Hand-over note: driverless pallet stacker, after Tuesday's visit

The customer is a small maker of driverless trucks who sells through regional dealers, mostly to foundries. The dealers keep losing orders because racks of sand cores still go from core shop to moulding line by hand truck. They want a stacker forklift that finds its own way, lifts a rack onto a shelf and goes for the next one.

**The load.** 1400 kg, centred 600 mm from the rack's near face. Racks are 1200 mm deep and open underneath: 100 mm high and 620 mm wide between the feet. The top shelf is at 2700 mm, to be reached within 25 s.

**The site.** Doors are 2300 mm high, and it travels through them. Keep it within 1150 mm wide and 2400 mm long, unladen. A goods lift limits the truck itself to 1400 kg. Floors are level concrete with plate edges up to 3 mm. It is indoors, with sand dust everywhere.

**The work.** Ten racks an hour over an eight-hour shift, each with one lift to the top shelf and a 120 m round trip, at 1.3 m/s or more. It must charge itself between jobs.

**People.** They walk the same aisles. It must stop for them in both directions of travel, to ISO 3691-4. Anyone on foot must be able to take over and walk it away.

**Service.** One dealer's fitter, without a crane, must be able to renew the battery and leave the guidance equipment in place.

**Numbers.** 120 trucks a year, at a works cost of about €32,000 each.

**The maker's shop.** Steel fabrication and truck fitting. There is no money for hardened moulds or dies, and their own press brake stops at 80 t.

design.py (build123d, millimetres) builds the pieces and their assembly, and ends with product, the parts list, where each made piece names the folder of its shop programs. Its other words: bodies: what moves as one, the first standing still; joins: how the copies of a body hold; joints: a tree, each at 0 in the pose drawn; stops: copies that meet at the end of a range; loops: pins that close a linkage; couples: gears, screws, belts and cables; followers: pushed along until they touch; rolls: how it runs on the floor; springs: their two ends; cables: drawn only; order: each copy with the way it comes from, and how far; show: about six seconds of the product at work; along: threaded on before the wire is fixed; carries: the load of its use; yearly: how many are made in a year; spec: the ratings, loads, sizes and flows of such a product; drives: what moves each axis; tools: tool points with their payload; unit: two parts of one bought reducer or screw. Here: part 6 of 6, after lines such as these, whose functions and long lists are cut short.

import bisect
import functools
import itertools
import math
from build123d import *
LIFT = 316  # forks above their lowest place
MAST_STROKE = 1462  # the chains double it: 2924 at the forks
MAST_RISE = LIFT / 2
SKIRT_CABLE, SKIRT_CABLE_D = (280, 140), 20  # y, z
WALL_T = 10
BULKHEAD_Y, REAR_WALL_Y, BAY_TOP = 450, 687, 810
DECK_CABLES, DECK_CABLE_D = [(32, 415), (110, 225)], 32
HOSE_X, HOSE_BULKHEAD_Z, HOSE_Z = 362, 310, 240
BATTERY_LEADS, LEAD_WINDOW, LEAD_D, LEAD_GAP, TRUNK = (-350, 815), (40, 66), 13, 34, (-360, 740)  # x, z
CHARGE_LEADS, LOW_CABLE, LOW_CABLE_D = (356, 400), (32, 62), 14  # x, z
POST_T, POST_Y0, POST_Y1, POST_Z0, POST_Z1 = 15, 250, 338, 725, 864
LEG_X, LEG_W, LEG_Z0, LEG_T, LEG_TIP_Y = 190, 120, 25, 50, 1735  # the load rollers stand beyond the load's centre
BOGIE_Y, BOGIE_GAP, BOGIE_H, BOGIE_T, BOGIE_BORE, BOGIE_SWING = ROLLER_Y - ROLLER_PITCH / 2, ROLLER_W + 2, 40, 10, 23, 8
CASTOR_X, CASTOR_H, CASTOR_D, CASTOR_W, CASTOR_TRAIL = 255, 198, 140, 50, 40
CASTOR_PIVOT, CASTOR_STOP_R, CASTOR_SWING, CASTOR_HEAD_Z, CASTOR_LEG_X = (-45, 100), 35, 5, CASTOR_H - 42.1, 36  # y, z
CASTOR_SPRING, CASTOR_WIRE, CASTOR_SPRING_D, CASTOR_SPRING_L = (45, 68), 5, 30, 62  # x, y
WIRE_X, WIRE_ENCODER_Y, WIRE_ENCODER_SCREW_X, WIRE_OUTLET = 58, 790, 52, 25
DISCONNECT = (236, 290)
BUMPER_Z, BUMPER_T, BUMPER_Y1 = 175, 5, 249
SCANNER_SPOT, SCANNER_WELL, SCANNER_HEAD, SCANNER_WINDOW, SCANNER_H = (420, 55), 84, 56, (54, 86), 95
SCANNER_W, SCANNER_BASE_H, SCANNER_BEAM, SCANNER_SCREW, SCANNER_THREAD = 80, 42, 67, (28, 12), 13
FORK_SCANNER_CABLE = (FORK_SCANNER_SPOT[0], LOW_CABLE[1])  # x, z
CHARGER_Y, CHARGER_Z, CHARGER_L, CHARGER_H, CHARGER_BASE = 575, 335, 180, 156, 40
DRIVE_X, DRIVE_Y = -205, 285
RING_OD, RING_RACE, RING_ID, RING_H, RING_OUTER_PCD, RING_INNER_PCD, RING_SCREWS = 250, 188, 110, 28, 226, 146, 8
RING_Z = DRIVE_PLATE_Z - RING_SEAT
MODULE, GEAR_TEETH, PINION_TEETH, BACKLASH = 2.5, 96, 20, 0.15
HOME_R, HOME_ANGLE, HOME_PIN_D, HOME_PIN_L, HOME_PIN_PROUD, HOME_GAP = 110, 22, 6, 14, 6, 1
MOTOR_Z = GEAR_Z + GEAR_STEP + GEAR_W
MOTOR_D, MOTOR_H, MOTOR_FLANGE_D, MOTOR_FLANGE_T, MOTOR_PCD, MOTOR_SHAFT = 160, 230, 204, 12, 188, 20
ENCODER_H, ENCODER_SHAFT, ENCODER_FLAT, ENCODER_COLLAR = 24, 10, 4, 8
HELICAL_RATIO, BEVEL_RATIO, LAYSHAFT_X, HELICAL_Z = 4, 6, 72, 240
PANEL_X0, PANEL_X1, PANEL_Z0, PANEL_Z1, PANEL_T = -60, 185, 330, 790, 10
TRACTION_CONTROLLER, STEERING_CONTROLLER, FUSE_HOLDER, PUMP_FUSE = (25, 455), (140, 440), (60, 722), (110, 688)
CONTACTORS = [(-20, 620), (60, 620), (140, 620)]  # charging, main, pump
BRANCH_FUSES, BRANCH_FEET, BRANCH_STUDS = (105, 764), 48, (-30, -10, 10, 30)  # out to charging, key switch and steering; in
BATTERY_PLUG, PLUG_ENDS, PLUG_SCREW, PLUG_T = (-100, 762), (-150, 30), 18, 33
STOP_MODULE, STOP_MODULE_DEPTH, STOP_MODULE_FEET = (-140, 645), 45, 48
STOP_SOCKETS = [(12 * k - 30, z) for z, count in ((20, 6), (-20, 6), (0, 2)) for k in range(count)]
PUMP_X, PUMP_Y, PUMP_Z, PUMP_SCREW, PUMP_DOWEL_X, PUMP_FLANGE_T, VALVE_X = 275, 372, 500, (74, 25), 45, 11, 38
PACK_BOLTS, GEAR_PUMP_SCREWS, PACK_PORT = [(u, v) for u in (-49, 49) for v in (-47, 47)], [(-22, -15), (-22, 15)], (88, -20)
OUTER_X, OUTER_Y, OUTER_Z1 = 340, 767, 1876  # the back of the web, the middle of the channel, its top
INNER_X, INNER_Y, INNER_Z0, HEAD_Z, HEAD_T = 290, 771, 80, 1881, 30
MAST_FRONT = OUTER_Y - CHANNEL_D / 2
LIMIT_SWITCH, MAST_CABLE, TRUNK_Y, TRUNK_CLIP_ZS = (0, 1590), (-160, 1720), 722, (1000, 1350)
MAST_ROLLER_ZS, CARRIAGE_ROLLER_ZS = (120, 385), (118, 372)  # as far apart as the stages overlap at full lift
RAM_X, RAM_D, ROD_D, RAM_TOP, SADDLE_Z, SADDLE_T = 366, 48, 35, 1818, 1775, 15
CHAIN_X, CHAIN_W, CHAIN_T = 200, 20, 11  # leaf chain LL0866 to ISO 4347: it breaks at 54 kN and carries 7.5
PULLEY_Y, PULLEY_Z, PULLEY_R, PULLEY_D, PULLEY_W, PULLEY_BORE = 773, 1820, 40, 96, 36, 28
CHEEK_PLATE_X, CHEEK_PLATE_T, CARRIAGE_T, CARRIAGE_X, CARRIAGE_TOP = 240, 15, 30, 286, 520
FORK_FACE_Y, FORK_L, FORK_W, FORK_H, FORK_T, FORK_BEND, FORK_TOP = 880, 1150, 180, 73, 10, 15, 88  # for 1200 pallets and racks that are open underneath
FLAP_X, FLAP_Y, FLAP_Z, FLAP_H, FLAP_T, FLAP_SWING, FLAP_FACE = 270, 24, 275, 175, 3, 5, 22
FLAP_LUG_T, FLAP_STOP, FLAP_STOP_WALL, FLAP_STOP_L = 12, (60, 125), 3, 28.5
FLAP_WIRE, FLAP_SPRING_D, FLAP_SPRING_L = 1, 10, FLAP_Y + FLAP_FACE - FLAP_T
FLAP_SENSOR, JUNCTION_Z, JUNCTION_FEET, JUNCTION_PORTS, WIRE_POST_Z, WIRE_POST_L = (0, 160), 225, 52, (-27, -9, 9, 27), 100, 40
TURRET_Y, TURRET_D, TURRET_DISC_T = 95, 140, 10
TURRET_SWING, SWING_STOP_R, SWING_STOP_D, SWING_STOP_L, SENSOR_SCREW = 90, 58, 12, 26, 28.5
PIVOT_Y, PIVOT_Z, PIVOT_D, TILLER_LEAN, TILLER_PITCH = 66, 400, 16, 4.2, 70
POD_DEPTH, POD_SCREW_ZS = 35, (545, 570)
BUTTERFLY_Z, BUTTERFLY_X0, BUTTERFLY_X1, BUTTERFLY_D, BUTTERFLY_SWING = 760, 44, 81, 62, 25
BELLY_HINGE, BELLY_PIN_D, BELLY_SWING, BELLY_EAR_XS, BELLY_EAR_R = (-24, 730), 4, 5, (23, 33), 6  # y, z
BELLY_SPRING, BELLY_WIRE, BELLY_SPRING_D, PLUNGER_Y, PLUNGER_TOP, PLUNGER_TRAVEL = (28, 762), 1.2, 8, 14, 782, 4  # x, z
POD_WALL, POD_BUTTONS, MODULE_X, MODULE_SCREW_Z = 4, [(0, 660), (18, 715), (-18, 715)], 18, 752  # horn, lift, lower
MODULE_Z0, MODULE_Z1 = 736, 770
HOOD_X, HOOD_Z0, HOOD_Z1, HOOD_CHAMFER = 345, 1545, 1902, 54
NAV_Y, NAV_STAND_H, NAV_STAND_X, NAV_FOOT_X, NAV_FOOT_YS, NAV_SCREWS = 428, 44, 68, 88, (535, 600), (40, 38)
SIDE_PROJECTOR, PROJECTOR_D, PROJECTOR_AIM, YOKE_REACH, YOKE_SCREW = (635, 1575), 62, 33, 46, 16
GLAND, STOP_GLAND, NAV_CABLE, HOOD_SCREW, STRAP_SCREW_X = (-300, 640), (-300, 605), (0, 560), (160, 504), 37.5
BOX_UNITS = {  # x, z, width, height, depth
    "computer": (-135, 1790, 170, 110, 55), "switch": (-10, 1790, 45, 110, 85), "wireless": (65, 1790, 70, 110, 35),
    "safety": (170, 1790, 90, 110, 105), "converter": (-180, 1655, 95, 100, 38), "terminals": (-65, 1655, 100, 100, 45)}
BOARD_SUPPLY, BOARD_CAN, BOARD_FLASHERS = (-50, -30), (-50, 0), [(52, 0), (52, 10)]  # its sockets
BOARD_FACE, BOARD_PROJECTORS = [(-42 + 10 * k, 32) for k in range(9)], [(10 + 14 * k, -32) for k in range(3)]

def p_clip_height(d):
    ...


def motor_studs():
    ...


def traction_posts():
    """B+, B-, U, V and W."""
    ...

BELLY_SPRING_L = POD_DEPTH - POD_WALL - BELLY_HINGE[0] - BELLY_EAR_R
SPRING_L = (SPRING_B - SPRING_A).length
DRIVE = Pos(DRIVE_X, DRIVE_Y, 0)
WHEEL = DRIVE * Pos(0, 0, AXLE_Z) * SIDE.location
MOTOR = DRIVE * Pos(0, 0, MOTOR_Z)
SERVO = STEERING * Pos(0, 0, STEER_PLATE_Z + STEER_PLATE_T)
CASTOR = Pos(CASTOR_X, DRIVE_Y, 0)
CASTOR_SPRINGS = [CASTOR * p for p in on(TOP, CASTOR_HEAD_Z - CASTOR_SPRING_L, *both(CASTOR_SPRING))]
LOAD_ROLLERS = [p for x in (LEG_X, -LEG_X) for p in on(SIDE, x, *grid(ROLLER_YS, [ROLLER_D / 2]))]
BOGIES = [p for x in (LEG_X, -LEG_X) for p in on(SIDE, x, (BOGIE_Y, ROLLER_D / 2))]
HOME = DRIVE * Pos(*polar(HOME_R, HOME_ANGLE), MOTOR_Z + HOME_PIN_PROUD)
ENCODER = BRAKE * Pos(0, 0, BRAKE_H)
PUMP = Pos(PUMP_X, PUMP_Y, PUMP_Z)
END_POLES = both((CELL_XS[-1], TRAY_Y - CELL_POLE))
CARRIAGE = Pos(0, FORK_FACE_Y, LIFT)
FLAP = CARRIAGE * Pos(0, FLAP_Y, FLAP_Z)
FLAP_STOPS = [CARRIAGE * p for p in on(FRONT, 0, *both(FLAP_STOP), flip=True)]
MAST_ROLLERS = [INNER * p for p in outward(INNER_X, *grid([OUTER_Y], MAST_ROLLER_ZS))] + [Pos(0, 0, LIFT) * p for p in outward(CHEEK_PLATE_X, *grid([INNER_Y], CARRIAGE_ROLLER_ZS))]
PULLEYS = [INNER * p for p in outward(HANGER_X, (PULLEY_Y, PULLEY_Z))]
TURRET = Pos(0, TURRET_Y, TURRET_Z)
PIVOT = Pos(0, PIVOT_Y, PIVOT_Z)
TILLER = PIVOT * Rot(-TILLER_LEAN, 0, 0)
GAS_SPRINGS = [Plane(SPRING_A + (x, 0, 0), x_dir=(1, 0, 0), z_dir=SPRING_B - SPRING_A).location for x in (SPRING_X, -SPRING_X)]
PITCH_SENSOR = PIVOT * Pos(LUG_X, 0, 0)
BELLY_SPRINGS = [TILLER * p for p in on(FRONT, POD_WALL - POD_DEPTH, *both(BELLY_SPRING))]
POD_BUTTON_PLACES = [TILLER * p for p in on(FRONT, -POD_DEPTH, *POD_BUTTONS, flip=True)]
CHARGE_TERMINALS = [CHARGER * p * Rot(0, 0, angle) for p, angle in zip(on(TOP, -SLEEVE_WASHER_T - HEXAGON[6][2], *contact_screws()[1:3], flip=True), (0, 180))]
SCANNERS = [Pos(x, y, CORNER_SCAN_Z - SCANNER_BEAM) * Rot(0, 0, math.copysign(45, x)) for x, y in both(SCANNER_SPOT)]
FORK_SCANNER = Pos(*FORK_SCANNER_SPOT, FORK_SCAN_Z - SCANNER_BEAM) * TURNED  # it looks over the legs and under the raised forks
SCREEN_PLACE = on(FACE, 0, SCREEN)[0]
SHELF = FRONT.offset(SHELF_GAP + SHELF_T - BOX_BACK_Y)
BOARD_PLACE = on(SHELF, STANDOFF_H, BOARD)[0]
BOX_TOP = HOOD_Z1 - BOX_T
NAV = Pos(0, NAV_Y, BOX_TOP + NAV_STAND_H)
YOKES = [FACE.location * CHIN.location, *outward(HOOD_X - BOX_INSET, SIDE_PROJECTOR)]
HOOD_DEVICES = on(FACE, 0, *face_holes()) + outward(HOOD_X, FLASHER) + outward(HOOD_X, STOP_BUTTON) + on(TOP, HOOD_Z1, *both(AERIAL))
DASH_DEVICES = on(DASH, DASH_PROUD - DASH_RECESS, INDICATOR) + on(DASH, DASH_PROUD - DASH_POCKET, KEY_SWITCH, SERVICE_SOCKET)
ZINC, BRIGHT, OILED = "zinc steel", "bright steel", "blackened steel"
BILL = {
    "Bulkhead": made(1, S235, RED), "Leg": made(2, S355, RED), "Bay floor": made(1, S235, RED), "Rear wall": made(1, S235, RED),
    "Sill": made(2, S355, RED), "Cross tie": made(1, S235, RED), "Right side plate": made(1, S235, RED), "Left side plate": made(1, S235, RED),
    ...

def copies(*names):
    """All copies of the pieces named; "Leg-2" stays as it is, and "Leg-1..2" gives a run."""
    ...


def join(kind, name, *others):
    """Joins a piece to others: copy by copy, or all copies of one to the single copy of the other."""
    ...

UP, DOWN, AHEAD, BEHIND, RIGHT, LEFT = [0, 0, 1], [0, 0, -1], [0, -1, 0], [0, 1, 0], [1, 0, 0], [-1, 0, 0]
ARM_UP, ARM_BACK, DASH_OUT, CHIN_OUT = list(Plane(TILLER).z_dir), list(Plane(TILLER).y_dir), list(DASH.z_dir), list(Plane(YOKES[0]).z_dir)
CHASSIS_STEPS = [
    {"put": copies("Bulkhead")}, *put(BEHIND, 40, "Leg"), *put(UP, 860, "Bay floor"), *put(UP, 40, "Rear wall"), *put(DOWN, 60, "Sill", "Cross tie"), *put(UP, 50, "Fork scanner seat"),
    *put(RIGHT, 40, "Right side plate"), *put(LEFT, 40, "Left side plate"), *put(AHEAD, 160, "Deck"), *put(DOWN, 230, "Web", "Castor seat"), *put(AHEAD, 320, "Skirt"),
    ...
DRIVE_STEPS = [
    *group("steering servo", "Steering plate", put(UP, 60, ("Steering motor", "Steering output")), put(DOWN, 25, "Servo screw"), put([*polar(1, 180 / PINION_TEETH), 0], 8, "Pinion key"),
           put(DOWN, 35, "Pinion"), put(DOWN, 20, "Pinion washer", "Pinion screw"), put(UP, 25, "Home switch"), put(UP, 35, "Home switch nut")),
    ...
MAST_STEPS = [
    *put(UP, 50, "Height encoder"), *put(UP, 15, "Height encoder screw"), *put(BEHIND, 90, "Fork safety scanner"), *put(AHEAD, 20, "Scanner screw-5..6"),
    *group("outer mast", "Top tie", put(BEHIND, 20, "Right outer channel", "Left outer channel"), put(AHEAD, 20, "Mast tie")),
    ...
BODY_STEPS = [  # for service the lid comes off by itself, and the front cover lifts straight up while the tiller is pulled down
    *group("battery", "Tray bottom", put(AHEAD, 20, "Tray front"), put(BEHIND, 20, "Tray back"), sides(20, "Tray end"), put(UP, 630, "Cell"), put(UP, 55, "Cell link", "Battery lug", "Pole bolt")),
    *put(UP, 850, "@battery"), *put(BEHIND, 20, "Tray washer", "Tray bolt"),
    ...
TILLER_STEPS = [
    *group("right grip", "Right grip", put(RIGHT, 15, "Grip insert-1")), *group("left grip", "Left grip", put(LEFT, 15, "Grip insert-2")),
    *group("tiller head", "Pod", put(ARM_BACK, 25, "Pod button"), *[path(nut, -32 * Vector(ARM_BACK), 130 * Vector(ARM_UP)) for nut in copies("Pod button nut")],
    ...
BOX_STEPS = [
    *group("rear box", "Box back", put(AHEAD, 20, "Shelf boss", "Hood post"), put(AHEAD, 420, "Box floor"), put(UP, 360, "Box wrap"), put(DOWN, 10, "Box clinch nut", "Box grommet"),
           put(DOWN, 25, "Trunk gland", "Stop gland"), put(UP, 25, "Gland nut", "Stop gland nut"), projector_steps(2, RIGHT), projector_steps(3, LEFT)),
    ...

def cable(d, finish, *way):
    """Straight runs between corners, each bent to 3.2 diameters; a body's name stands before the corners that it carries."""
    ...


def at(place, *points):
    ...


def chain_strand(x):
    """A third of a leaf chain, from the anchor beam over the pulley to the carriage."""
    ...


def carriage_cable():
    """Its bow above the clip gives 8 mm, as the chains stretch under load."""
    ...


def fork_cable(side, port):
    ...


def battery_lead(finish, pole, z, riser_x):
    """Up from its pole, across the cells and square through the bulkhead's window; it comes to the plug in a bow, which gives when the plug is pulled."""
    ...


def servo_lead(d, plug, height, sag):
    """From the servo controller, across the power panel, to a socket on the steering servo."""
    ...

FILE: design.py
def motor_lead(k):
    """From the controller up over the steering axis and down to the motor, so that it only twists."""
    (u, v), (x, y), riser = traction_posts()[2 + k], motor_studs()[k], -62 - 12 * k
    z, x, y = TRACTION_CONTROLLER[1] + v, DRIVE_X + x, DRIVE_Y + y
    return cable(10, PHASE, (TRACTION_CONTROLLER[0] + u - 4, STUD_Y, z), (riser, STUD_Y, z), (riser, STUD_Y, 790), (DRIVE_X, DRIVE_Y + 11 * (k - 1), 790), (DRIVE_X, DRIVE_Y + 11 * (k - 1), 740),
                 "steering", (x, y, 665), (x, y, MOTOR_Z + MOTOR_H + 26))


def control_lead(k, *way, d=5):
    """From the traction controller's plug, which has twelve leads in two rows."""
    x, z = TRACTION_CONTROLLER[0] + (-6, 6)[k % 2], TRACTION_CONTROLLER[1] - 26 + 10.4 * (k // 2)
    return cable(d, CORD, (x, PANEL_Y - 68, z), (x, PANEL_Y - 96 - 4 * (k // 2), z), *way)


def stop_socket(k, out=0):
    u, v = STOP_SOCKETS[k]
    return Vector(STOP_MODULE[0] + u, BULKHEAD_Y - STOP_MODULE_DEPTH - out, STOP_MODULE[1] + v)


def stop_lead(k, *way, d=5):
    """From one of the stop module's fourteen sockets."""
    return cable(d, CORD, stop_socket(k), stop_socket(k, 48 - 4 * (k % 6) if k else 27), *way)


def coil_way(contactor):
    x, z = CONTACTORS[contactor]
    return [(x + 4, 340, 555), (x + 4, PANEL_Y - 28, 555), (x + 4, PANEL_Y - 28, z - 32)]


def dash_lead(k, device, length):
    end, behind = at(DASH_DEVICES[device], (0, 0, -length), (0, 0, -length - 30))
    return control_lead(k, (20 + 8 * k, 260, 700), (behind.X, behind.Y, 740), behind, end)


def scanner_tail(place):
    """Square through its seat into a scanner's back."""
    return at(place, *[(0, SCANNER_W / 2 + out, SCANNER_SCREW[1]) for out in (17, 0)])


def bumper_lead(side, *way):
    """Through the skirt, and under the bumper to a scanner."""
    y, z = SKIRT_CABLE
    return [*way, *[(side * u, v, w) for u, v, w in ((366, y, z), (409, y, z), (409, SCANNER_SPOT[1] + 70, z), *scanner_tail(SCANNERS[0]))]]


def socket(name, u):
    x, z, _, h, d = BOX_UNITS[name]
    return Vector(x + u, SHELF.origin.Y - d, z - h / 2 + 26)


def board_plug(u, v):
    return at(BOARD_PLACE, (u, v, 1.6))[0]


def patch(start, end, y, d=5):
    """Between two sockets on the shelf."""
    return cable(d, CORD, start, (start.X, y, start.Z), (end.X, y, end.Z), end)


def hood_lead(start, place, length, d=4):
    """From a socket on the shelf to the back of a device, by a loop that hangs to the floor: the hood comes 300 clear with its leads plugged in."""
    behind, end = at(place, (0, 0, -length - 35), (0, 0, -length))
    return cable(d, CORD, start, (start.X, 540, start.Z), (start.X, 540, HOOD_Z0 + 20), (0.7 * behind.X, 440, HOOD_Z0 + 20), (0.7 * behind.X, 440, behind.Z - 30), behind, end)


def projector_lead(k, start):
    loop = [(start.X, 545, 1720), (start.X, 440, 1720)] * (k == 0)  # the hood carries the first
    return cable(4, CORD, start, (start.X, 545, start.Z), *loop, *at(YOKES[k], (0, 0, -30), (0, 0, YOKE_REACH - 28)))


CORD, PLUS, MINUS, PHASE = "black rubber", "red rubber", "black rubber", "orange rubber"
PANEL_Y = BULKHEAD_Y - PANEL_T
STUD_Y, STUD_Z = PANEL_Y - 65, CONTACTORS[0][1] + 21
(CHARGE_X, _), (MAIN_X, _), (LIFT_X, _) = CONTACTORS
B_PLUS, B_MINUS = (Vector(TRACTION_CONTROLLER[0] + u, STUD_Y, TRACTION_CONTROLLER[1] + v) for u, v in traction_posts()[:2])
FUSE_IN, FUSE_OUT, PUMP_FUSE_IN, PUMP_FUSE_OUT = (Vector(x + u, PANEL_Y - 36, z) for x, z in (FUSE_HOLDER, PUMP_FUSE) for u in (-30, 30))
PLUS_Z, MINUS_Z, PLUG_X = BATTERY_PLUG[1] - LEAD_GAP / 2, BATTERY_PLUG[1] + LEAD_GAP / 2, BATTERY_PLUG[0] + PLUG_ENDS[1]
TO_CHARGING, TO_KEY, TO_STEERING, BRANCH_IN = (Vector(BRANCH_FUSES[0] + u, PANEL_Y - 36, BRANCH_FUSES[1]) for u in BRANCH_STUDS)
PLUG_Y, PUMP_STUD_Y, PUMP_STUD_Z, PORT_Y = BULKHEAD_Y - 18, PUMP_Y + 25, PUMP_Z + 238, PUMP_Y + PACK_PORT[1]
SERVO_PLUGS = [Vector(STEERING_CONTROLLER[0], PANEL_Y - 52, STEERING_CONTROLLER[1] + v) for v in (-36, 0, 36)]
(LOW_X, LOW_Y), (FRONT_X, FRONT_Y) = DECK_CABLES
TRUNK_X, BUS_X, JUNCTION_Y = -OUTER_X - p_clip_height(12), TRUNK[0] - 9.5, -CARRIAGE_T - 11

# Rails: battery 24 V 200 Ah, 350 A plug, 400 A fuse and red disconnect, all on 50 mm2. From there the 400 A main contactor feeds the traction controller
#   (113 A at rated power, 250 A peak) and, by the 200 A pump fuse, the pump contactor (170 A, 200 A at the relief valve): 283 A to lift while driving, and
#   450 A for seconds. The branch fuses feed the servo controller (40 A), the charging contactor (80 A; the plates take 60 A, and are dead while it is open)
#   and the key switch (15 A). The key's lead carries that on to the traction controller and up the trunk, where the isolated converter makes the 24 V 10 A
#   logic rail for all that is on the box, and for the stop module.
# Traction motor and its encoder: traction controller, by three 25 mm2 leads and a control lead, looped over the steering axis.
# Steering servo (21 A, 39 A peak, by a 3 x 2.5 mm2 lead) and its encoder, and the turret's angle sensor: servo controller. Pump motor: pump contactor, by 35 mm2 leads.
# Charging contactor's coil, height encoder, dash, pitch sensor and tiller head with its buttons: outputs and inputs of the traction controller, on CAN.
# Stop circuit, two channels. Safety controller: both stop buttons, the lift limit switch, and by the cable over the left pulley the flap switch and fork tips.
#   Stop module, on a safety bus of its own beside the trunk: the three safety scanners (supply, two OSSD outputs and field choice in one lead each), the second
#   read head of the motor's encoder, the contact edge, the steering's home switch and the main contactor's mirror contact. Its relay contacts feed the coils of
#   the main and pump contactors, the brake, the lowering and blocking valves, and the servo's torque-off input. The traction controller can only switch these
#   on through the contacts, by one lead: when they open the truck brakes, and the forks neither rise nor sink. The module picks the scanners' fields by speed
#   and direction. Forks first, the truck runs with the carriage raised over the fork scanner's plane. That field is muted only to enter a station or a pallet,
#   and the module then trips above 0.3 m/s (ISO 3691-4).
# Lamps, flashers, sounder and projectors: interface board, on JST XH plugs; its buttons are on JST PH, so that no lead fits the wrong socket.
# Screen and navigation scanner: computer. Aerials: wireless client.
CABLES = [
    *[chain_strand(side * CHAIN_X + dx) for side in (1, -1) for dx in (-6.7, 0, 6.7)],
    cable(1.5, BRIGHT, (WIRE_X, WIRE_ENCODER_Y + WIRE_OUTLET, LEG_Z0 + WALL_T + 44), "carriage", (WIRE_X, WIRE_ENCODER_Y + WIRE_OUTLET, LIFT + WIRE_POST_Z - 3.5)),  # draw wire
    cable(13, CORD, (PUMP_X + PACK_PORT[0], PORT_Y, PUMP_Z - 26), (HOSE_X, PORT_Y, HOSE_BULKHEAD_Z), (HOSE_X, 540, HOSE_BULKHEAD_Z), (RAM_X, 620, HOSE_Z), (RAM_X, OUTER_Y - 52, HOSE_Z)),  # hoses
    cable(13, CORD, (PUMP_X - PACK_PORT[0], PORT_Y, PUMP_Z - 26), (PUMP_X - PACK_PORT[0], PORT_Y, HOSE_BULKHEAD_Z), (110, 434, HOSE_BULKHEAD_Z), (-290, 434, HOSE_BULKHEAD_Z),
          (-HOSE_X, 395, HOSE_BULKHEAD_Z), (-HOSE_X, 540, HOSE_BULKHEAD_Z), (-RAM_X, 620, HOSE_Z), (-RAM_X, OUTER_Y - 52, HOSE_Z)),
    battery_lead(PLUS, END_POLES[0], PLUS_Z, 190), battery_lead(MINUS, END_POLES[1], MINUS_Z, END_POLES[1][0]),
    cable(LEAD_D, PLUS, (PLUG_X, PLUG_Y - 4, PLUS_Z), (-52, PLUG_Y - 4, PLUS_Z), (-15, FUSE_IN.Y, 738), FUSE_IN - (4, 0, 0)),
    cable(LEAD_D, PLUS, FUSE_OUT + (4, 0, 0), (150, FUSE_OUT.Y, FUSE_OUT.Z), (DISCONNECT[0] - 18, DISCONNECT[1], 735), (DISCONNECT[0] - 18, DISCONNECT[1], POST_Z1 - 78)),
    cable(LEAD_D, PLUS, (DISCONNECT[0] + 18, DISCONNECT[1], POST_Z1 - 78), (DISCONNECT[0] + 18, DISCONNECT[1], 715), (MAIN_X - 15, 315, 715), (MAIN_X - 15, STUD_Y, 675), (MAIN_X - 15, STUD_Y, STUD_Z + 4)),
    cable(11, PLUS, (MAIN_X + 15, STUD_Y, STUD_Z - 4), B_PLUS + (0, 0, 4)),
    cable(11, PLUS, (MAIN_X + 15, STUD_Y, STUD_Z + 5), PUMP_FUSE_IN - (0, 2, 4)), cable(11, PLUS, PUMP_FUSE_OUT - (0, 2, 4), (LIFT_X - 15, STUD_Y, STUD_Z + 4)),
    cable(11, PLUS, (LIFT_X + 15, STUD_Y, STUD_Z + 4), (LIFT_X + 15, STUD_Y, PUMP_STUD_Z), (PUMP_X - 32, PUMP_STUD_Y, PUMP_STUD_Z)),
    cable(11, MINUS, (PUMP_X + 28, PUMP_STUD_Y, PUMP_Z + 246), (PUMP_X + 28, PUMP_STUD_Y, 790), (200, 372, 790), (200, 372, 580), (100, 368, 545), (100, 368, B_MINUS.Z), B_MINUS + (4, 0, 0)),
    cable(LEAD_D, MINUS, (PLUG_X, PLUG_Y - 4, MINUS_Z), (-52, PLUG_Y - 10, MINUS_Z), (15, 360, 690), (15, 360, 560), (48, 356, 520), (50, 360, 425), B_MINUS + (0, 0, 4)),
    cable(11, PLUS, (DISCONNECT[0] + 18, DISCONNECT[1] + 4, POST_Z1 - 74), (DISCONNECT[0] + 18, 345, POST_Z1 - 74), (BRANCH_IN.X, 345, BRANCH_IN.Z), BRANCH_IN),
    cable(6, PLUS, TO_STEERING, TO_STEERING - (0, 45, 0), (187, 420, TO_STEERING.Z), (187, 420, 545), (SERVO_PLUGS[1].X + 8, 356, 530), SERVO_PLUGS[1] + (8, -32, 0), SERVO_PLUGS[1] + (8, 0, 0)),
    cable(6, MINUS, B_MINUS + (4, -3, 0), (110, 356, B_MINUS.Z), SERVO_PLUGS[1] + (-8, -32, 0), SERVO_PLUGS[1] - (8, 0, 0)),
    cable(5, CORD, (60, PANEL_Y - 30, TRACTION_CONTROLLER[1] - 74), (60, PANEL_Y - 30, 345), (128, PANEL_Y - 30, 345), (128, 345, 345), SERVO_PLUGS[0] + (-12, -43, 0), SERVO_PLUGS[0] - (12, 0, 0)),  # CAN
    cable(8, PLUS, TO_CHARGING, (TO_CHARGING.X, 340, TO_CHARGING.Z), (CHARGE_X + 15, 340, TO_CHARGING.Z), (CHARGE_X + 15, 340, STUD_Z), (CHARGE_X + 15, STUD_Y - 5, STUD_Z)),
    cable(8, PLUS, (CHARGE_X - 15, STUD_Y, STUD_Z + 4), (CHARGE_X - 15, STUD_Y, 800), (60, 430, 800), (CHARGE_LEADS[0] - 6, 420, 800), (CHARGE_LEADS[0] - 6, 420, CHARGE_LEADS[1]),
          (CHARGE_LEADS[0] - 6, 500, CHARGE_LEADS[1]), (350, CHARGER_Y + 12, CHARGER_Z + 12), (431, CHARGER_Y + 12, CHARGER_Z + 16), *at(CHARGE_TERMINALS[0], (24, 0, 3.75))),
    cable(8, MINUS, B_MINUS - (0, 0, 4), (B_MINUS.X, STUD_Y, 275), (378, STUD_Y, 275), (378, STUD_Y, CHARGE_LEADS[1]), (378, 410, CHARGE_LEADS[1]), (CHARGE_LEADS[0] + 6, 445, CHARGE_LEADS[1]), (CHARGE_LEADS[0] + 6, 500, CHARGE_LEADS[1]),
          (350, CHARGER_Y - 12, CHARGER_Z - 12), (431, CHARGER_Y - 12, CHARGER_Z - 16), *at(CHARGE_TERMINALS[1], (24, 0, 3.75))),
    *[motor_lead(k) for k in range(3)],
    control_lead(10, (20, 300, 800), (DRIVE_X - 10, DRIVE_Y + 5, 800), (DRIVE_X - 10, DRIVE_Y + 5, 750), "steering", *at(ENCODER, (-14, 0, 70), (-14, 0, ENCODER_H))),
    stop_lead(1, (-158, 340, 800), (DRIVE_X - 10, DRIVE_Y - 5, 800), (DRIVE_X - 10, DRIVE_Y - 5, 750), "steering", *at(ENCODER, (-45, 0, 60), (-45, 0, 0))),  # brake
    stop_lead(12, (-182, 335, 810), (DRIVE_X - 16, DRIVE_Y, 810), (DRIVE_X - 16, DRIVE_Y, 750), "steering", *at(ENCODER, (-11, -10, 70), (-11, -10, ENCODER_H)), d=4),  # speed monitor
    servo_lead(9, SERVO_PLUGS[2] - (8, 0, 0), 195, 12), servo_lead(5, SERVO_PLUGS[2] + (8, 0, 0), 230, 0),  # servo, its encoder
    cable(5, CORD, SERVO_PLUGS[0], (SERVO_PLUGS[0].X, 330, SERVO_PLUGS[0].Z), (FRONT_X + 6, FRONT_Y, 380), (FRONT_X + 6, FRONT_Y, 180), (30, 195, 180), (0, 160, 226), (0, TURRET_Y + 24, 226)),  # turret sensor
    control_lead(0, (FRONT_X - 6, FRONT_Y, 400), (FRONT_X - 6, FRONT_Y, 160), (20, 190, 160), (-2.6, TURRET_Y, 160), (-2.6, TURRET_Y, 205), "turret", *at(TURRET, (-2.6, 0, 20), (-2.6, 10, 45), (-2.6, 10, 100)),
                 "tiller", *at(TILLER, (-12, 12, 52), (-24, 8, 85), (-30, -6, 150), (-30, -6, 440), (0, -5, 515), (0, -5, 640), (-10, -17.5, 680), (-10, -17.5, MODULE_Z0))),
    control_lead(9, (FRONT_X, FRONT_Y - 7, 400), (FRONT_X, FRONT_Y - 7, 150), (26, 184, 150), (2.6, TURRET_Y, 150), (2.6, TURRET_Y, 205), "turret", *at(TURRET, (2.6, 0, 20), (10, 13, 40)),
                 *at(PITCH_SENSOR, (-3.5, 32, -15), (-3.5, 11.3, -6.5)), d=4),
    cable(3, CORD, "tiller", *at(POD_BUTTON_PLACES[0], (0, 0, -23), (0, 0, -33)), *at(TILLER, (8, -17.5, 680), (8, -17.5, MODULE_Z0))),
    *[cable(3, CORD, "tiller", *at(TILLER, (x, POD_DEPTH - 23, z), (0.85 * x, -17.5, z), (0.85 * x, -17.5, MODULE_Z0))) for x, z in POD_BUTTONS[1:]],
    control_lead(1, (LOW_X, 345, 335), (LOW_X, LOW_Y, 335), (LOW_X, LOW_Y, LOW_CABLE[1]), (LOW_X, 690, LOW_CABLE[1]), (WIRE_X - 10, 720, 55), (WIRE_X - 10, WIRE_ENCODER_Y - 42, 55)),
    control_lead(3, *coil_way(0), d=4), control_lead(5, (0, 325, 620), stop_socket(11, 80), stop_socket(11), d=7),
    stop_lead(2, (64, 340, 665), *coil_way(1)), stop_lead(3, (144, 330, 665), *coil_way(2), d=4),
    *[stop_lead(4 + k, (60, 225 + 8 * k, 665), (PUMP_X + x, 222, PUMP_Z + 40), (PUMP_X + x, 222, PUMP_Z), (PUMP_X + x, PUMP_Y - 118, PUMP_Z)) for k, x in enumerate((VALVE_X, -VALVE_X))],
    stop_lead(10, (110, 335, 625), SERVO_PLUGS[0] + (12, -55, 0), SERVO_PLUGS[0] + (12, 0, 0), d=4),  # torque off
    stop_lead(6, (-115, 352, 560), *at(HOME, (0, 25, 130), (0, 0, 80), (0, 0, HOME_GAP + 40)), d=4),
    dash_lead(6, 0, 30), dash_lead(7, 1, 34), dash_lead(8, 2, 34),
    cable(4, PLUS, TO_KEY, (TO_KEY.X, 280, TO_KEY.Z), *at(DASH_DEVICES[1], (-5, 0, -60), (-5, 0, -34))),
    stop_lead(8, *bumper_lead(1, (70, 320, 625), (FRONT_X, FRONT_Y + 7, 400), (FRONT_X, FRONT_Y + 7, 215), (170, 150, 215), (366, 170, 215), (366, 230, 140))),
    stop_lead(7, *bumper_lead(-1, (8, 335, 625), (8, 335, 392), (LOW_X - 8, 350, 325), (LOW_X - 8, LOW_Y, 325), (LOW_X - 8, LOW_Y, 140), (-20, 438, 140), (-366, 438, 140))),
    stop_lead(9, (78, 315, 625), (FRONT_X, FRONT_Y, 400), (FRONT_X, FRONT_Y, 208), (170, 145, 208), (360, 165, 208), (360, 225, 135.3), (360, SKIRT_CABLE[0], 135.3),
              (432, SKIRT_CABLE[0], 135.3), (432, BUMPER_Y1 + 5, 148), d=4),  # contact edge
    stop_lead(13, (-4, 327, 645), (-4, 327, 385), (LOW_X + 8, 335, 318), (LOW_X + 8, LOW_Y, 318), (LOW_X + 8, LOW_Y, 130), (LOW_X + 8, 385, 100), (FORK_SCANNER_CABLE[0], 410, FORK_SCANNER_CABLE[1]),
              (FORK_SCANNER_CABLE[0], 690, FORK_SCANNER_CABLE[1]), *scanner_tail(FORK_SCANNER)),
    stop_lead(0, (BUS_X, 378, 665), (BUS_X, 378, TRUNK[1]), (BUS_X, TRUNK_Y, TRUNK[1]), (BUS_X, TRUNK_Y, 830), (TRUNK[0], TRUNK_Y, 920), (TRUNK[0], TRUNK_Y, 1370), (BUS_X, TRUNK_Y, 1410),
              (BUS_X, 680, 1450), (*STOP_GLAND, 1480), (*STOP_GLAND, 1582), (socket("safety", -22).X, 550, 1582), socket("safety", -22) - (0, 25, 0), socket("safety", -22), d=6),  # safety bus, tied to the trunk
    cable(12, CORD, (TRACTION_CONTROLLER[0], PANEL_Y - 30, TRACTION_CONTROLLER[1] + 74), (TRACTION_CONTROLLER[0], PANEL_Y - 30, 570), (TRUNK[0], 400, 570), (TRUNK[0], 400, TRUNK[1]), (TRUNK[0], TRUNK_Y, TRUNK[1]),
          (TRUNK[0], TRUNK_Y, 830), (TRUNK_X, TRUNK_Y, 920), (TRUNK_X, TRUNK_Y, 1375), (TRUNK[0], TRUNK_Y, 1415), (TRUNK[0], 685, 1460), (*GLAND, 1480), (*GLAND, 1629), (GLAND[0], 545, 1629), (socket("terminals", -40).X, 545, 1631), socket("terminals", -40)),  # trunk
    carriage_cable(), fork_cable(1, JUNCTION_PORTS[3]), fork_cable(-1, -JUNCTION_PORTS[1]),
    cable(4, CORD, "carriage", *at(CARRIAGE, (0, -50, FLAP_SENSOR[1]), (0, -85, FLAP_SENSOR[1]), (9, -85, 187), (9, JUNCTION_Y, 187), (9, JUNCTION_Y, 201))),
    patch(socket("terminals", -21), socket("converter", 24), 590), patch(socket("converter", -24), socket("terminals", -12), 575), patch(socket("terminals", -4), socket("computer", -70), 585),
    patch(socket("terminals", 4), socket("switch", -11), 560), patch(socket("terminals", 12), socket("wireless", -23), 595), patch(socket("terminals", 21), socket("safety", -34), 540),
    patch(socket("terminals", 37), board_plug(*BOARD_SUPPLY), 600), patch(socket("computer", 70), socket("switch", 11), 565), patch(socket("switch", 15), socket("wireless", 0), 570),
    patch(socket("computer", 42), board_plug(*BOARD_CAN), 580), patch(socket("safety", -11), Vector(LIMIT_SWITCH[0], MAST_FRONT - 65, LIMIT_SWITCH[1]), 535, 4),
    hood_lead(socket("computer", -42), SCREEN_PLACE * Pos(0, -45, 0), 28, d=6),
    cable(6, CORD, socket("computer", 14), socket("computer", 14) - (0, 75, 0), (*NAV_CABLE, 1860), (*NAV_CABLE, BOX_TOP + 20), (0, NAV_Y, BOX_TOP + 20), NAV.position),
    *[hood_lead(board_plug(*spot), place, 34) for spot, place in zip(BOARD_FACE + BOARD_FLASHERS, HOOD_DEVICES)],
    *[hood_lead(socket("safety", 30 + 8 * k), place * Pos(0, 0, 1.5), 34, d=5) for k, place in enumerate(HOOD_DEVICES[11:13])],
    *[hood_lead(socket("wireless", 20 + 6 * k), place, 24, d=3) for k, place in enumerate(HOOD_DEVICES[13:])],
    *[projector_lead(k, board_plug(*spot)) for k, spot in enumerate(BOARD_PROJECTORS)],
]


# ---------------------------------------------------------------- Product
def hinge(name, parent, place, axis, **more):
    return {"name": name, "type": "hinge", "on": parent, "moves": name, "at": list(place.position), "axis": axis, **more}


def spot(place, z):
    return list((place * Pos(0, 0, z)).position)


def lifted(rise):
    return {"mast": rise, **{f"{side} pulley": round(math.degrees(rise / PULLEY_R)) for side in ("right", "left")}}


ROLLER_BODIES = [f"mast roller {k}" for k in range(1, 9)]
LOAD_ROLLER_BODIES = ["right roller", "right inner roller", "left roller", "left inner roller"]
BOGIE_BODIES = ["right bogie", "left bogie"]
MAST_RANGE, PITCH_RANGE = [-MAST_RISE, MAST_STROKE - MAST_RISE], [0, TILLER_PITCH]
PAYLOAD_KG, LOAD_CENTRE = 1400, 600  # on a 1200 pallet
LOAD_FACE_Y = FORK_FACE_Y + FLAP_STOP_L + FLAP_T

product = {
    "name": "Laser-guided pallet stacker",
    "yearly": 120,
    "pieces": {name: entry if "bought" in entry else {"folder": name.lower().replace(" ", "_"), **entry} for name, (_, entry) in BILL.items()},
    "bodies": {
        "frame": copies("Bulkhead"),
        "steering": copies("Slewing ring inner", "Steering gear", "Home pin", "Gear screw", "Gearbox case", "Layshaft bearing", "Output bearing", "Output seal", "Motor housing", "Motor stator",
                           "Motor bearing", "Motor screw", "Brake body", "Brake screw", "Motor encoder", "Encoder screw"),
        "wheel": copies("Gearbox output", "Wheel hub", "Tyre", "Wheel nut"),
        "layshaft": copies("Gearbox layshaft"),
        "rotor": copies("Motor rotor", "Motor key", "Gearbox input", "Brake rotor", "Encoder hub", "Encoder set screw"),
        "pump": copies("Pump armature", "Pump coupling", "Pump shaft"),
        "pinion": copies("Steering output", "Pinion", "Pinion key", "Pinion washer", "Pinion screw"),
        "castor": copies("Castor fork", "Castor spring"), "castor arm": copies("Castor arm"), "castor wheel": copies("Castor wheel"),
        **{body: copies(f"Bogie plate-{pair}", f"Bogie bush-{pair}", f"Roller axle-{pair}", f"Load roller bearing-{pair}") for body, pair in zip(BOGIE_BODIES, ("1..2", "3..4"))},
        **{body: [roller] for body, roller in zip(LOAD_ROLLER_BODIES, copies("Load roller"))},
        "mast": copies("Right inner channel", "Left inner channel", "Head plate", "Inner tie", "Pulley hanger", "Ram rod", "Rod screw", "Roller stub-1..4", "Mast roller inner-1..4",
                       "Pad shim-1..4", "Side pad-1..4", "Pulley pin", "Pulley washer", "Pulley circlip"),
        "right pulley": copies("Chain pulley-1", "Pulley bush-1..2"), "left pulley": copies("Chain pulley-2", "Pulley bush-3..4"),
        "carriage": copies("Carriage plate", "Carriage cheek", "Chain lug", "Fork", "Fork nose", "Flap lug", "Cowl post", "Roller stub-5..8", "Mast roller inner-5..8", "Pad shim-5..8", "Side pad-5..8",
                           "Chain adjuster", "Anchor lock nut-3..4", "Anchor nut-3..4", "Flap screw", "Flap switch", "Flap switch nut", "Fork tip sensor", "Tip front nut", "Tip rear nut",
                           "Sensor junction", "Junction screw", "Wire post", "Wire washer", "Wire screw", "Sensor cowl", "Cowl grommet", "Cowl screw", "Heel rib", "Fork conduit", "Flap stop",
                           "Flap spring", "Carriage clip", "Carriage clip screw"),
        **{body: [roller] for body, roller in zip(ROLLER_BODIES, copies("Mast roller"))},
        "flap": copies("Load flap"),
        "turret": copies("Turret spindle", "Turret bearing inner", "Turret circlip", "Swing stop pin", "Tiller lug", "Lug screw", "Pivot bush", "Pitch sensor", "Pitch sensor screw",
                         "Spring pin-1", "Foot spacer", "Middle spacer-1", "Dome", "Dome screw", "Turret spacer", "Turret sensor hub", "Turret set screw"),
        "tiller": copies("Tiller arm", "Pivot pin", "Pitch stop pin", "Spring pin-2", "Top spacer", "Middle spacer-2", "Pod", "Pod screw", "Pod button", "Pod button nut",
                         "Right grip", "Left grip", "Grip insert", "Grip screw", "Handle module", "Module screw", "Belly pin", "Belly spring", "Pivot set screw", "Pitch sensor hub", "Window plug"),
        "butterfly": copies("Butterfly", "Tie rod", "Travel lever"), "belly pad": copies("Belly pad"), "belly switch": copies("Belly plunger"),
        **{f"spring {part} {k}": [f"Gas spring {part}-{k}"] for k in (1, 2) for part in ("rod", "tube")},
    },
    "joins": [  # welds are MIG fillets, but for the forks' heels and the heel ribs' flush edges; the control box's outer seams are TIG welded, and they and the tray's floor seams are dressed flush
        *join("weld", "Bulkhead", "Leg", "Bay floor", "Right side plate", "Left side plate", "Deck", "Web"), *join("weld", "Rear wall", "Leg", "Bay floor", "Right side plate", "Left side plate"),
        *join("weld", "Leg", "Sill", "Cross tie"), *join("weld", "Cross tie", "Fork scanner seat"), *join("weld", "Right side plate", "Sill-1", "Deck", "Skirt", "Cheek post-1", "Cheek tab-1"),
        *join("weld", "Left side plate", "Sill-2", "Deck", "Skirt", "Cheek post-2", "Cheek tab-2"), *join("weld", "Deck", "Web", "Castor seat", "Low pillar"), *join("weld", "Skirt", "Deck", "Hump deck"),
        *join("weld", "Hump deck", "Notch guard"), *join("weld", "Bumper plate", "Bumper rim", "Bumper lug", "Scanner seat"), *join("glue", "Contact edge", "Bumper rim"),
        *join("weld", "Tray bottom", "Tray front", "Tray back", "Tray end"), *join("weld", "Tray end", "Tray front", "Tray back"),
        *join("weld", "Right outer channel", "Mast tie", "Top tie"), *join("weld", "Left outer channel", "Mast tie", "Top tie"),
        *join("weld", "Right inner channel", "Head plate", "Inner tie", "Roller stub-1..2"), *join("weld", "Left inner channel", "Head plate", "Inner tie", "Roller stub-3..4"),
        *join("weld", "Head plate", "Pulley hanger"), *join("weld", "Carriage plate", "Carriage cheek", "Chain lug", "Fork", "Flap lug", "Cowl post", "Heel rib", "Flap stop"),
        *join("weld", "Heel rib", "Carriage cheek", "Fork conduit"),
        *join("weld", "Carriage cheek", "Roller stub-5..8", "Chain lug"), *join("weld", "Fork", "Fork nose", "Fork conduit"), *join("weld", "Top bar", "Top pillar"), *join("weld", "Battery lid", "Lid end"),
        *join("weld", "Box back", "Box wrap", "Box floor", "Shelf boss", "Hood post"), *join("weld", "Box wrap", "Box floor"), *join("weld", "Hood wrap", "Hood face", "Hood floor"),
        *join("press", "Axle pin", "Leg"), *join("press", "Roller stub", "Mast roller inner", "Side pad"), *join("press", "Pulley pin", "Pulley hanger"),
        *join("press", "Pulley bush", "Chain pulley"), *join("snap", "Pulley circlip", "Pulley pin"), *join("snap", "Turret circlip", "Turret spindle"),  # opened with pliers
        *join("press", "Turret housing", "Turret bearing outer"), *join("press", "Turret spindle", "Turret bearing inner", "Swing stop pin"),
        *join("press", "Tiller lug", "Pivot bush", "Spring pin-1"), *join("press", "Tiller arm", "Pitch stop pin", "Spring pin-2"), *join("press", "Belly pin", "Pod"),
        *join("press", "Home pin", "Steering gear"), *join("press", "Pump dowel", "Bulkhead"), *join("press", "Bogie bush", "Bogie plate"),
        *[fit for plate, pair in zip(copies("Bogie plate"), ("1..2", "1..2", "3..4", "3..4")) for fit in join("press", plate, f"Roller axle-{pair}")],
        *join("press", "Grip insert-1", "Right grip"), *join("press", "Grip insert-2", "Left grip"),  # knurled, and melted in
        *join("press", "Box wrap", "Box clinch nut"),
        *join("snap", "Deck grommet", "Deck"), *join("snap", "Bulkhead grommet", "Bulkhead"), *join("snap", "Low grommet", "Bulkhead"), *join("snap", "Slot edging", "Bulkhead"),
        *join("snap", "Rear grommet", "Rear wall"), *join("snap", "Skirt grommet", "Skirt"), *join("snap", "Tie grommet", "Top tie"), *join("snap", "Cowl grommet", "Sensor cowl"),
        *join("snap", "Box grommet", "Box wrap"), *join("snap", "Window plug", "Tiller arm"), *join("snap", "Yoke grommet", "Projector yoke"),
        *join("glue", "Tyre", "Wheel hub"),  # cast and cured on it
        *join("glue", "Lid seal", "Bulkhead"), *join("glue", "Butterfly", "Tie rod"),
        *join("rests", "Cell", "Tray bottom"), *join("glue", "Dash", "Front cover"), *join("glue", "Side cap-1", "Right side plate"), *join("glue", "Side cap-2", "Left side plate"),
    ],

    "joints": [
        hinge("steering", "frame", DRIVE * Pos(0, 0, RING_Z + RING_H / 2), UP, range=[-90, 90]),
        hinge("wheel", "steering", WHEEL, RIGHT), hinge("layshaft", "steering", DRIVE * Pos(LAYSHAFT_X, 0, HELICAL_Z), UP), hinge("rotor", "steering", MOTOR, UP),
        hinge("pinion", "frame", SERVO, UP), hinge("castor", "frame", CASTOR * Pos(0, 0, CASTOR_H - 30), UP),
        hinge("castor arm", "castor", CASTOR * Pos(0, *CASTOR_PIVOT), RIGHT, range=[0, CASTOR_SWING], holds_by="load"),
        hinge("castor wheel", "castor arm", CASTOR * Pos(0, CASTOR_TRAIL, CASTOR_D / 2), RIGHT), hinge("pump", "frame", PUMP, UP),
        *[hinge(body, "frame", place, RIGHT, range=[-BOGIE_SWING, BOGIE_SWING], holds_by="load") for body, place in zip(BOGIE_BODIES, BOGIES)],  # the floor sets their angle
        *[hinge(body, BOGIE_BODIES[k // 2], LOAD_ROLLERS[k], RIGHT) for k, body in enumerate(LOAD_ROLLER_BODIES)],
        {"name": "mast", "type": "slide", "on": "frame", "moves": "mast", "at": [0, OUTER_Y, MAST_RISE + INNER_Z0], "axis": UP, "range": MAST_RANGE},
        {"name": "carriage", "type": "slide", "on": "mast", "moves": "carriage", "at": [0, INNER_Y, LIFT + CARRIAGE_ROLLER_ZS[0]], "axis": UP, "range": MAST_RANGE},
        hinge("right pulley", "mast", PULLEYS[0], RIGHT), hinge("left pulley", "mast", PULLEYS[1], RIGHT),
        *[hinge(body, "mast" if k < 4 else "carriage", MAST_ROLLERS[k], RIGHT) for k, body in enumerate(ROLLER_BODIES)],
        hinge("flap", "carriage", FLAP, RIGHT, range=[-FLAP_SWING, 0], holds_by="load"),  # a pallet pushes it in against its springs
        hinge("turret", "frame", TURRET, UP, range=[-TURRET_SWING, TURRET_SWING], holds_by="hand"),
        hinge("tiller", "turret", PIVOT, RIGHT, range=PITCH_RANGE, holds_by="hand"),  # let go, the gas springs raise it against its stop
        hinge("butterfly", "tiller", TILLER * Pos(0, 0, BUTTERFLY_Z), RIGHT, range=[-BUTTERFLY_SWING, BUTTERFLY_SWING], holds_by="hand"),  # let go, the travel switch centres it
        hinge("belly pad", "tiller", TILLER * Pos(0, *BELLY_HINGE), RIGHT, range=[-BELLY_SWING, 0], holds_by="hand"),
        {"name": "belly switch", "type": "slide", "on": "tiller", "moves": "belly switch", "at": spot(TILLER * Pos(0, PLUNGER_Y, 0), MODULE_Z1), "axis": ARM_UP, "range": [-PLUNGER_TRAVEL, 0]},
        *[hinge(f"spring rod {k}", "turret", place, RIGHT) for k, place in enumerate(GAS_SPRINGS, 1)],
        *[{"name": f"spring tube {k}", "type": "slide", "on": f"spring rod {k}", "moves": f"spring tube {k}", "at": spot(place, SPRING_L), "axis": list(Plane(place).z_dir)}
          for k, place in enumerate(GAS_SPRINGS, 1)],
    ],
    "loops": [{"between": [f"spring tube {k}", "tiller"], "at": spot(place, SPRING_L), "axis": RIGHT} for k, place in enumerate(GAS_SPRINGS, 1)],
    "stops": [
        *[{"joint": "mast", "at": end, "between": ["Ram rod-1", "Ram barrel-1"]} for end in MAST_RANGE],
        *[{"joint": "flap", "at": end, "between": ["Load flap-1", "Carriage plate-1"]} for end in (-FLAP_SWING, 0)],
        *[{"joint": "turret", "at": end, "between": ["Swing stop pin-1", "Hump deck-1"]} for end in (-TURRET_SWING, TURRET_SWING)],
        *[{"joint": "tiller", "at": end, "between": ["Pitch stop pin-1", "Tiller lug-1"]} for end in PITCH_RANGE],
        *[{"joint": "butterfly", "at": end, "between": ["Tie rod-1", "Pod-1"]} for end in (-BUTTERFLY_SWING, BUTTERFLY_SWING)],
        *[{"joint": "belly pad", "at": end, "between": ["Belly pad-1", "Pod-1"]} for end in (-BELLY_SWING, 0)],
        *[{"joint": "castor arm", "at": end, "between": ["Castor arm-1", "Castor fork-1"]} for end in (0, CASTOR_SWING)],
    ],
    "followers": [{"joint": "belly switch", "between": ["Belly plunger-1", "Belly pad-1"], "toward": 1}],
    "couples": [
        {"follows": "pinion", "drive": "steering", "ratio": -GEAR_TEETH / PINION_TEETH, "between": ["Pinion-1", "Steering gear-1"]},
        {"follows": "layshaft", "drive": "wheel", "ratio": BEVEL_RATIO, "between": ["Gearbox layshaft-1", "Gearbox output-1"], "unit": True},
        {"follows": "rotor", "drive": "layshaft", "ratio": -HELICAL_RATIO, "between": ["Gearbox input-1", "Gearbox layshaft-1"], "unit": True},
        {"follows": "carriage", "drive": "mast", "ratio": 1, "cable": True},  # by the two leaf chains, each drawn as three strands
    ],
    "springs": [
        *[{"copy": copy, "from": ["tiller", spot(place, 0)], "to": ["belly pad", spot(place, BELLY_SPRING_L)]} for copy, place in zip(copies("Belly spring"), BELLY_SPRINGS)],
        *[{"copy": copy, "from": ["castor arm", spot(place, 0)], "to": ["castor", spot(place, CASTOR_SPRING_L)]} for copy, place in zip(copies("Castor spring"), CASTOR_SPRINGS)],
        *[{"copy": copy, "from": ["carriage", spot(place, 0)], "to": ["flap", spot(place, FLAP_SPRING_L)]} for copy, place in zip(copies("Flap spring"), FLAP_STOPS)],
    ],
    "rolls": {"along": AHEAD, "wheels": [["wheel", "Tyre-1"], ["castor wheel", "Castor wheel-1"], *map(list, zip(LOAD_ROLLER_BODIES, copies("Load roller")))], "driven_by": "wheel"},
    "drives": [
        {"joint": "steering", "by": ["Steering motor-1", "Steering output-1"], "rated": 215, "peak": 400, "speed": 90},
        {"joint": "wheel", "by": ["Motor stator-1", "Motor rotor-1"], "rated": 165, "peak": 420, "speed": 750, "brake": True},
        # Both rams, at 180 bar and at the relief valve's 210, with 8.7 l/min; one is named for the pair, and the check valve is the brake
        {"joint": "mast", "by": ["Ram barrel-1", "Ram rod-1"], "rated": 34600, "peak": 40400, "speed": 75, "brake": True},
    ],
    "tools": [{"on": "Fork-1", "at": [0, LOAD_FACE_Y + LOAD_CENTRE, LIFT + FORK_TOP], "payload_kg": PAYLOAD_KG}],  # midway between both forks
    "carries": [{"on": copies("Fork"), "newtons": round(PAYLOAD_KG * 9.81)}],
    "cables": CABLES,
    "order": [*CHASSIS_STEPS, *DRIVE_STEPS, *MAST_STEPS, *BODY_STEPS, *TILLER_STEPS, *BOX_STEPS],
    "show": [
        {"move": {**lifted(-MAST_RISE), "wheel": -300}, "seconds": 1.2}, {"light": True, "move": {**lifted(900), "pump": 3600}, "seconds": 2},
        {"move": {**lifted(0), "wheel": 200}, "seconds": 1.6}, {"move": {"steering": 70}, "seconds": 0.7}, {"move": {"steering": 0, "tiller": 45}, "seconds": 0.7}, {"move": {"tiller": 0}, "seconds": 0.5},
    ],
    "spec": {
        "grams": 1_250_000, "volts": 24,
        "loads": [{"on": fork, "newtons": round(PAYLOAD_KG * 9.81 / 2), "way": DOWN, "at": [x, LOAD_FACE_Y + LOAD_CENTRE, LIFT + FORK_TOP]} for fork, x in zip(copies("Fork"), (LEG_X, -LEG_X))],
    },
}
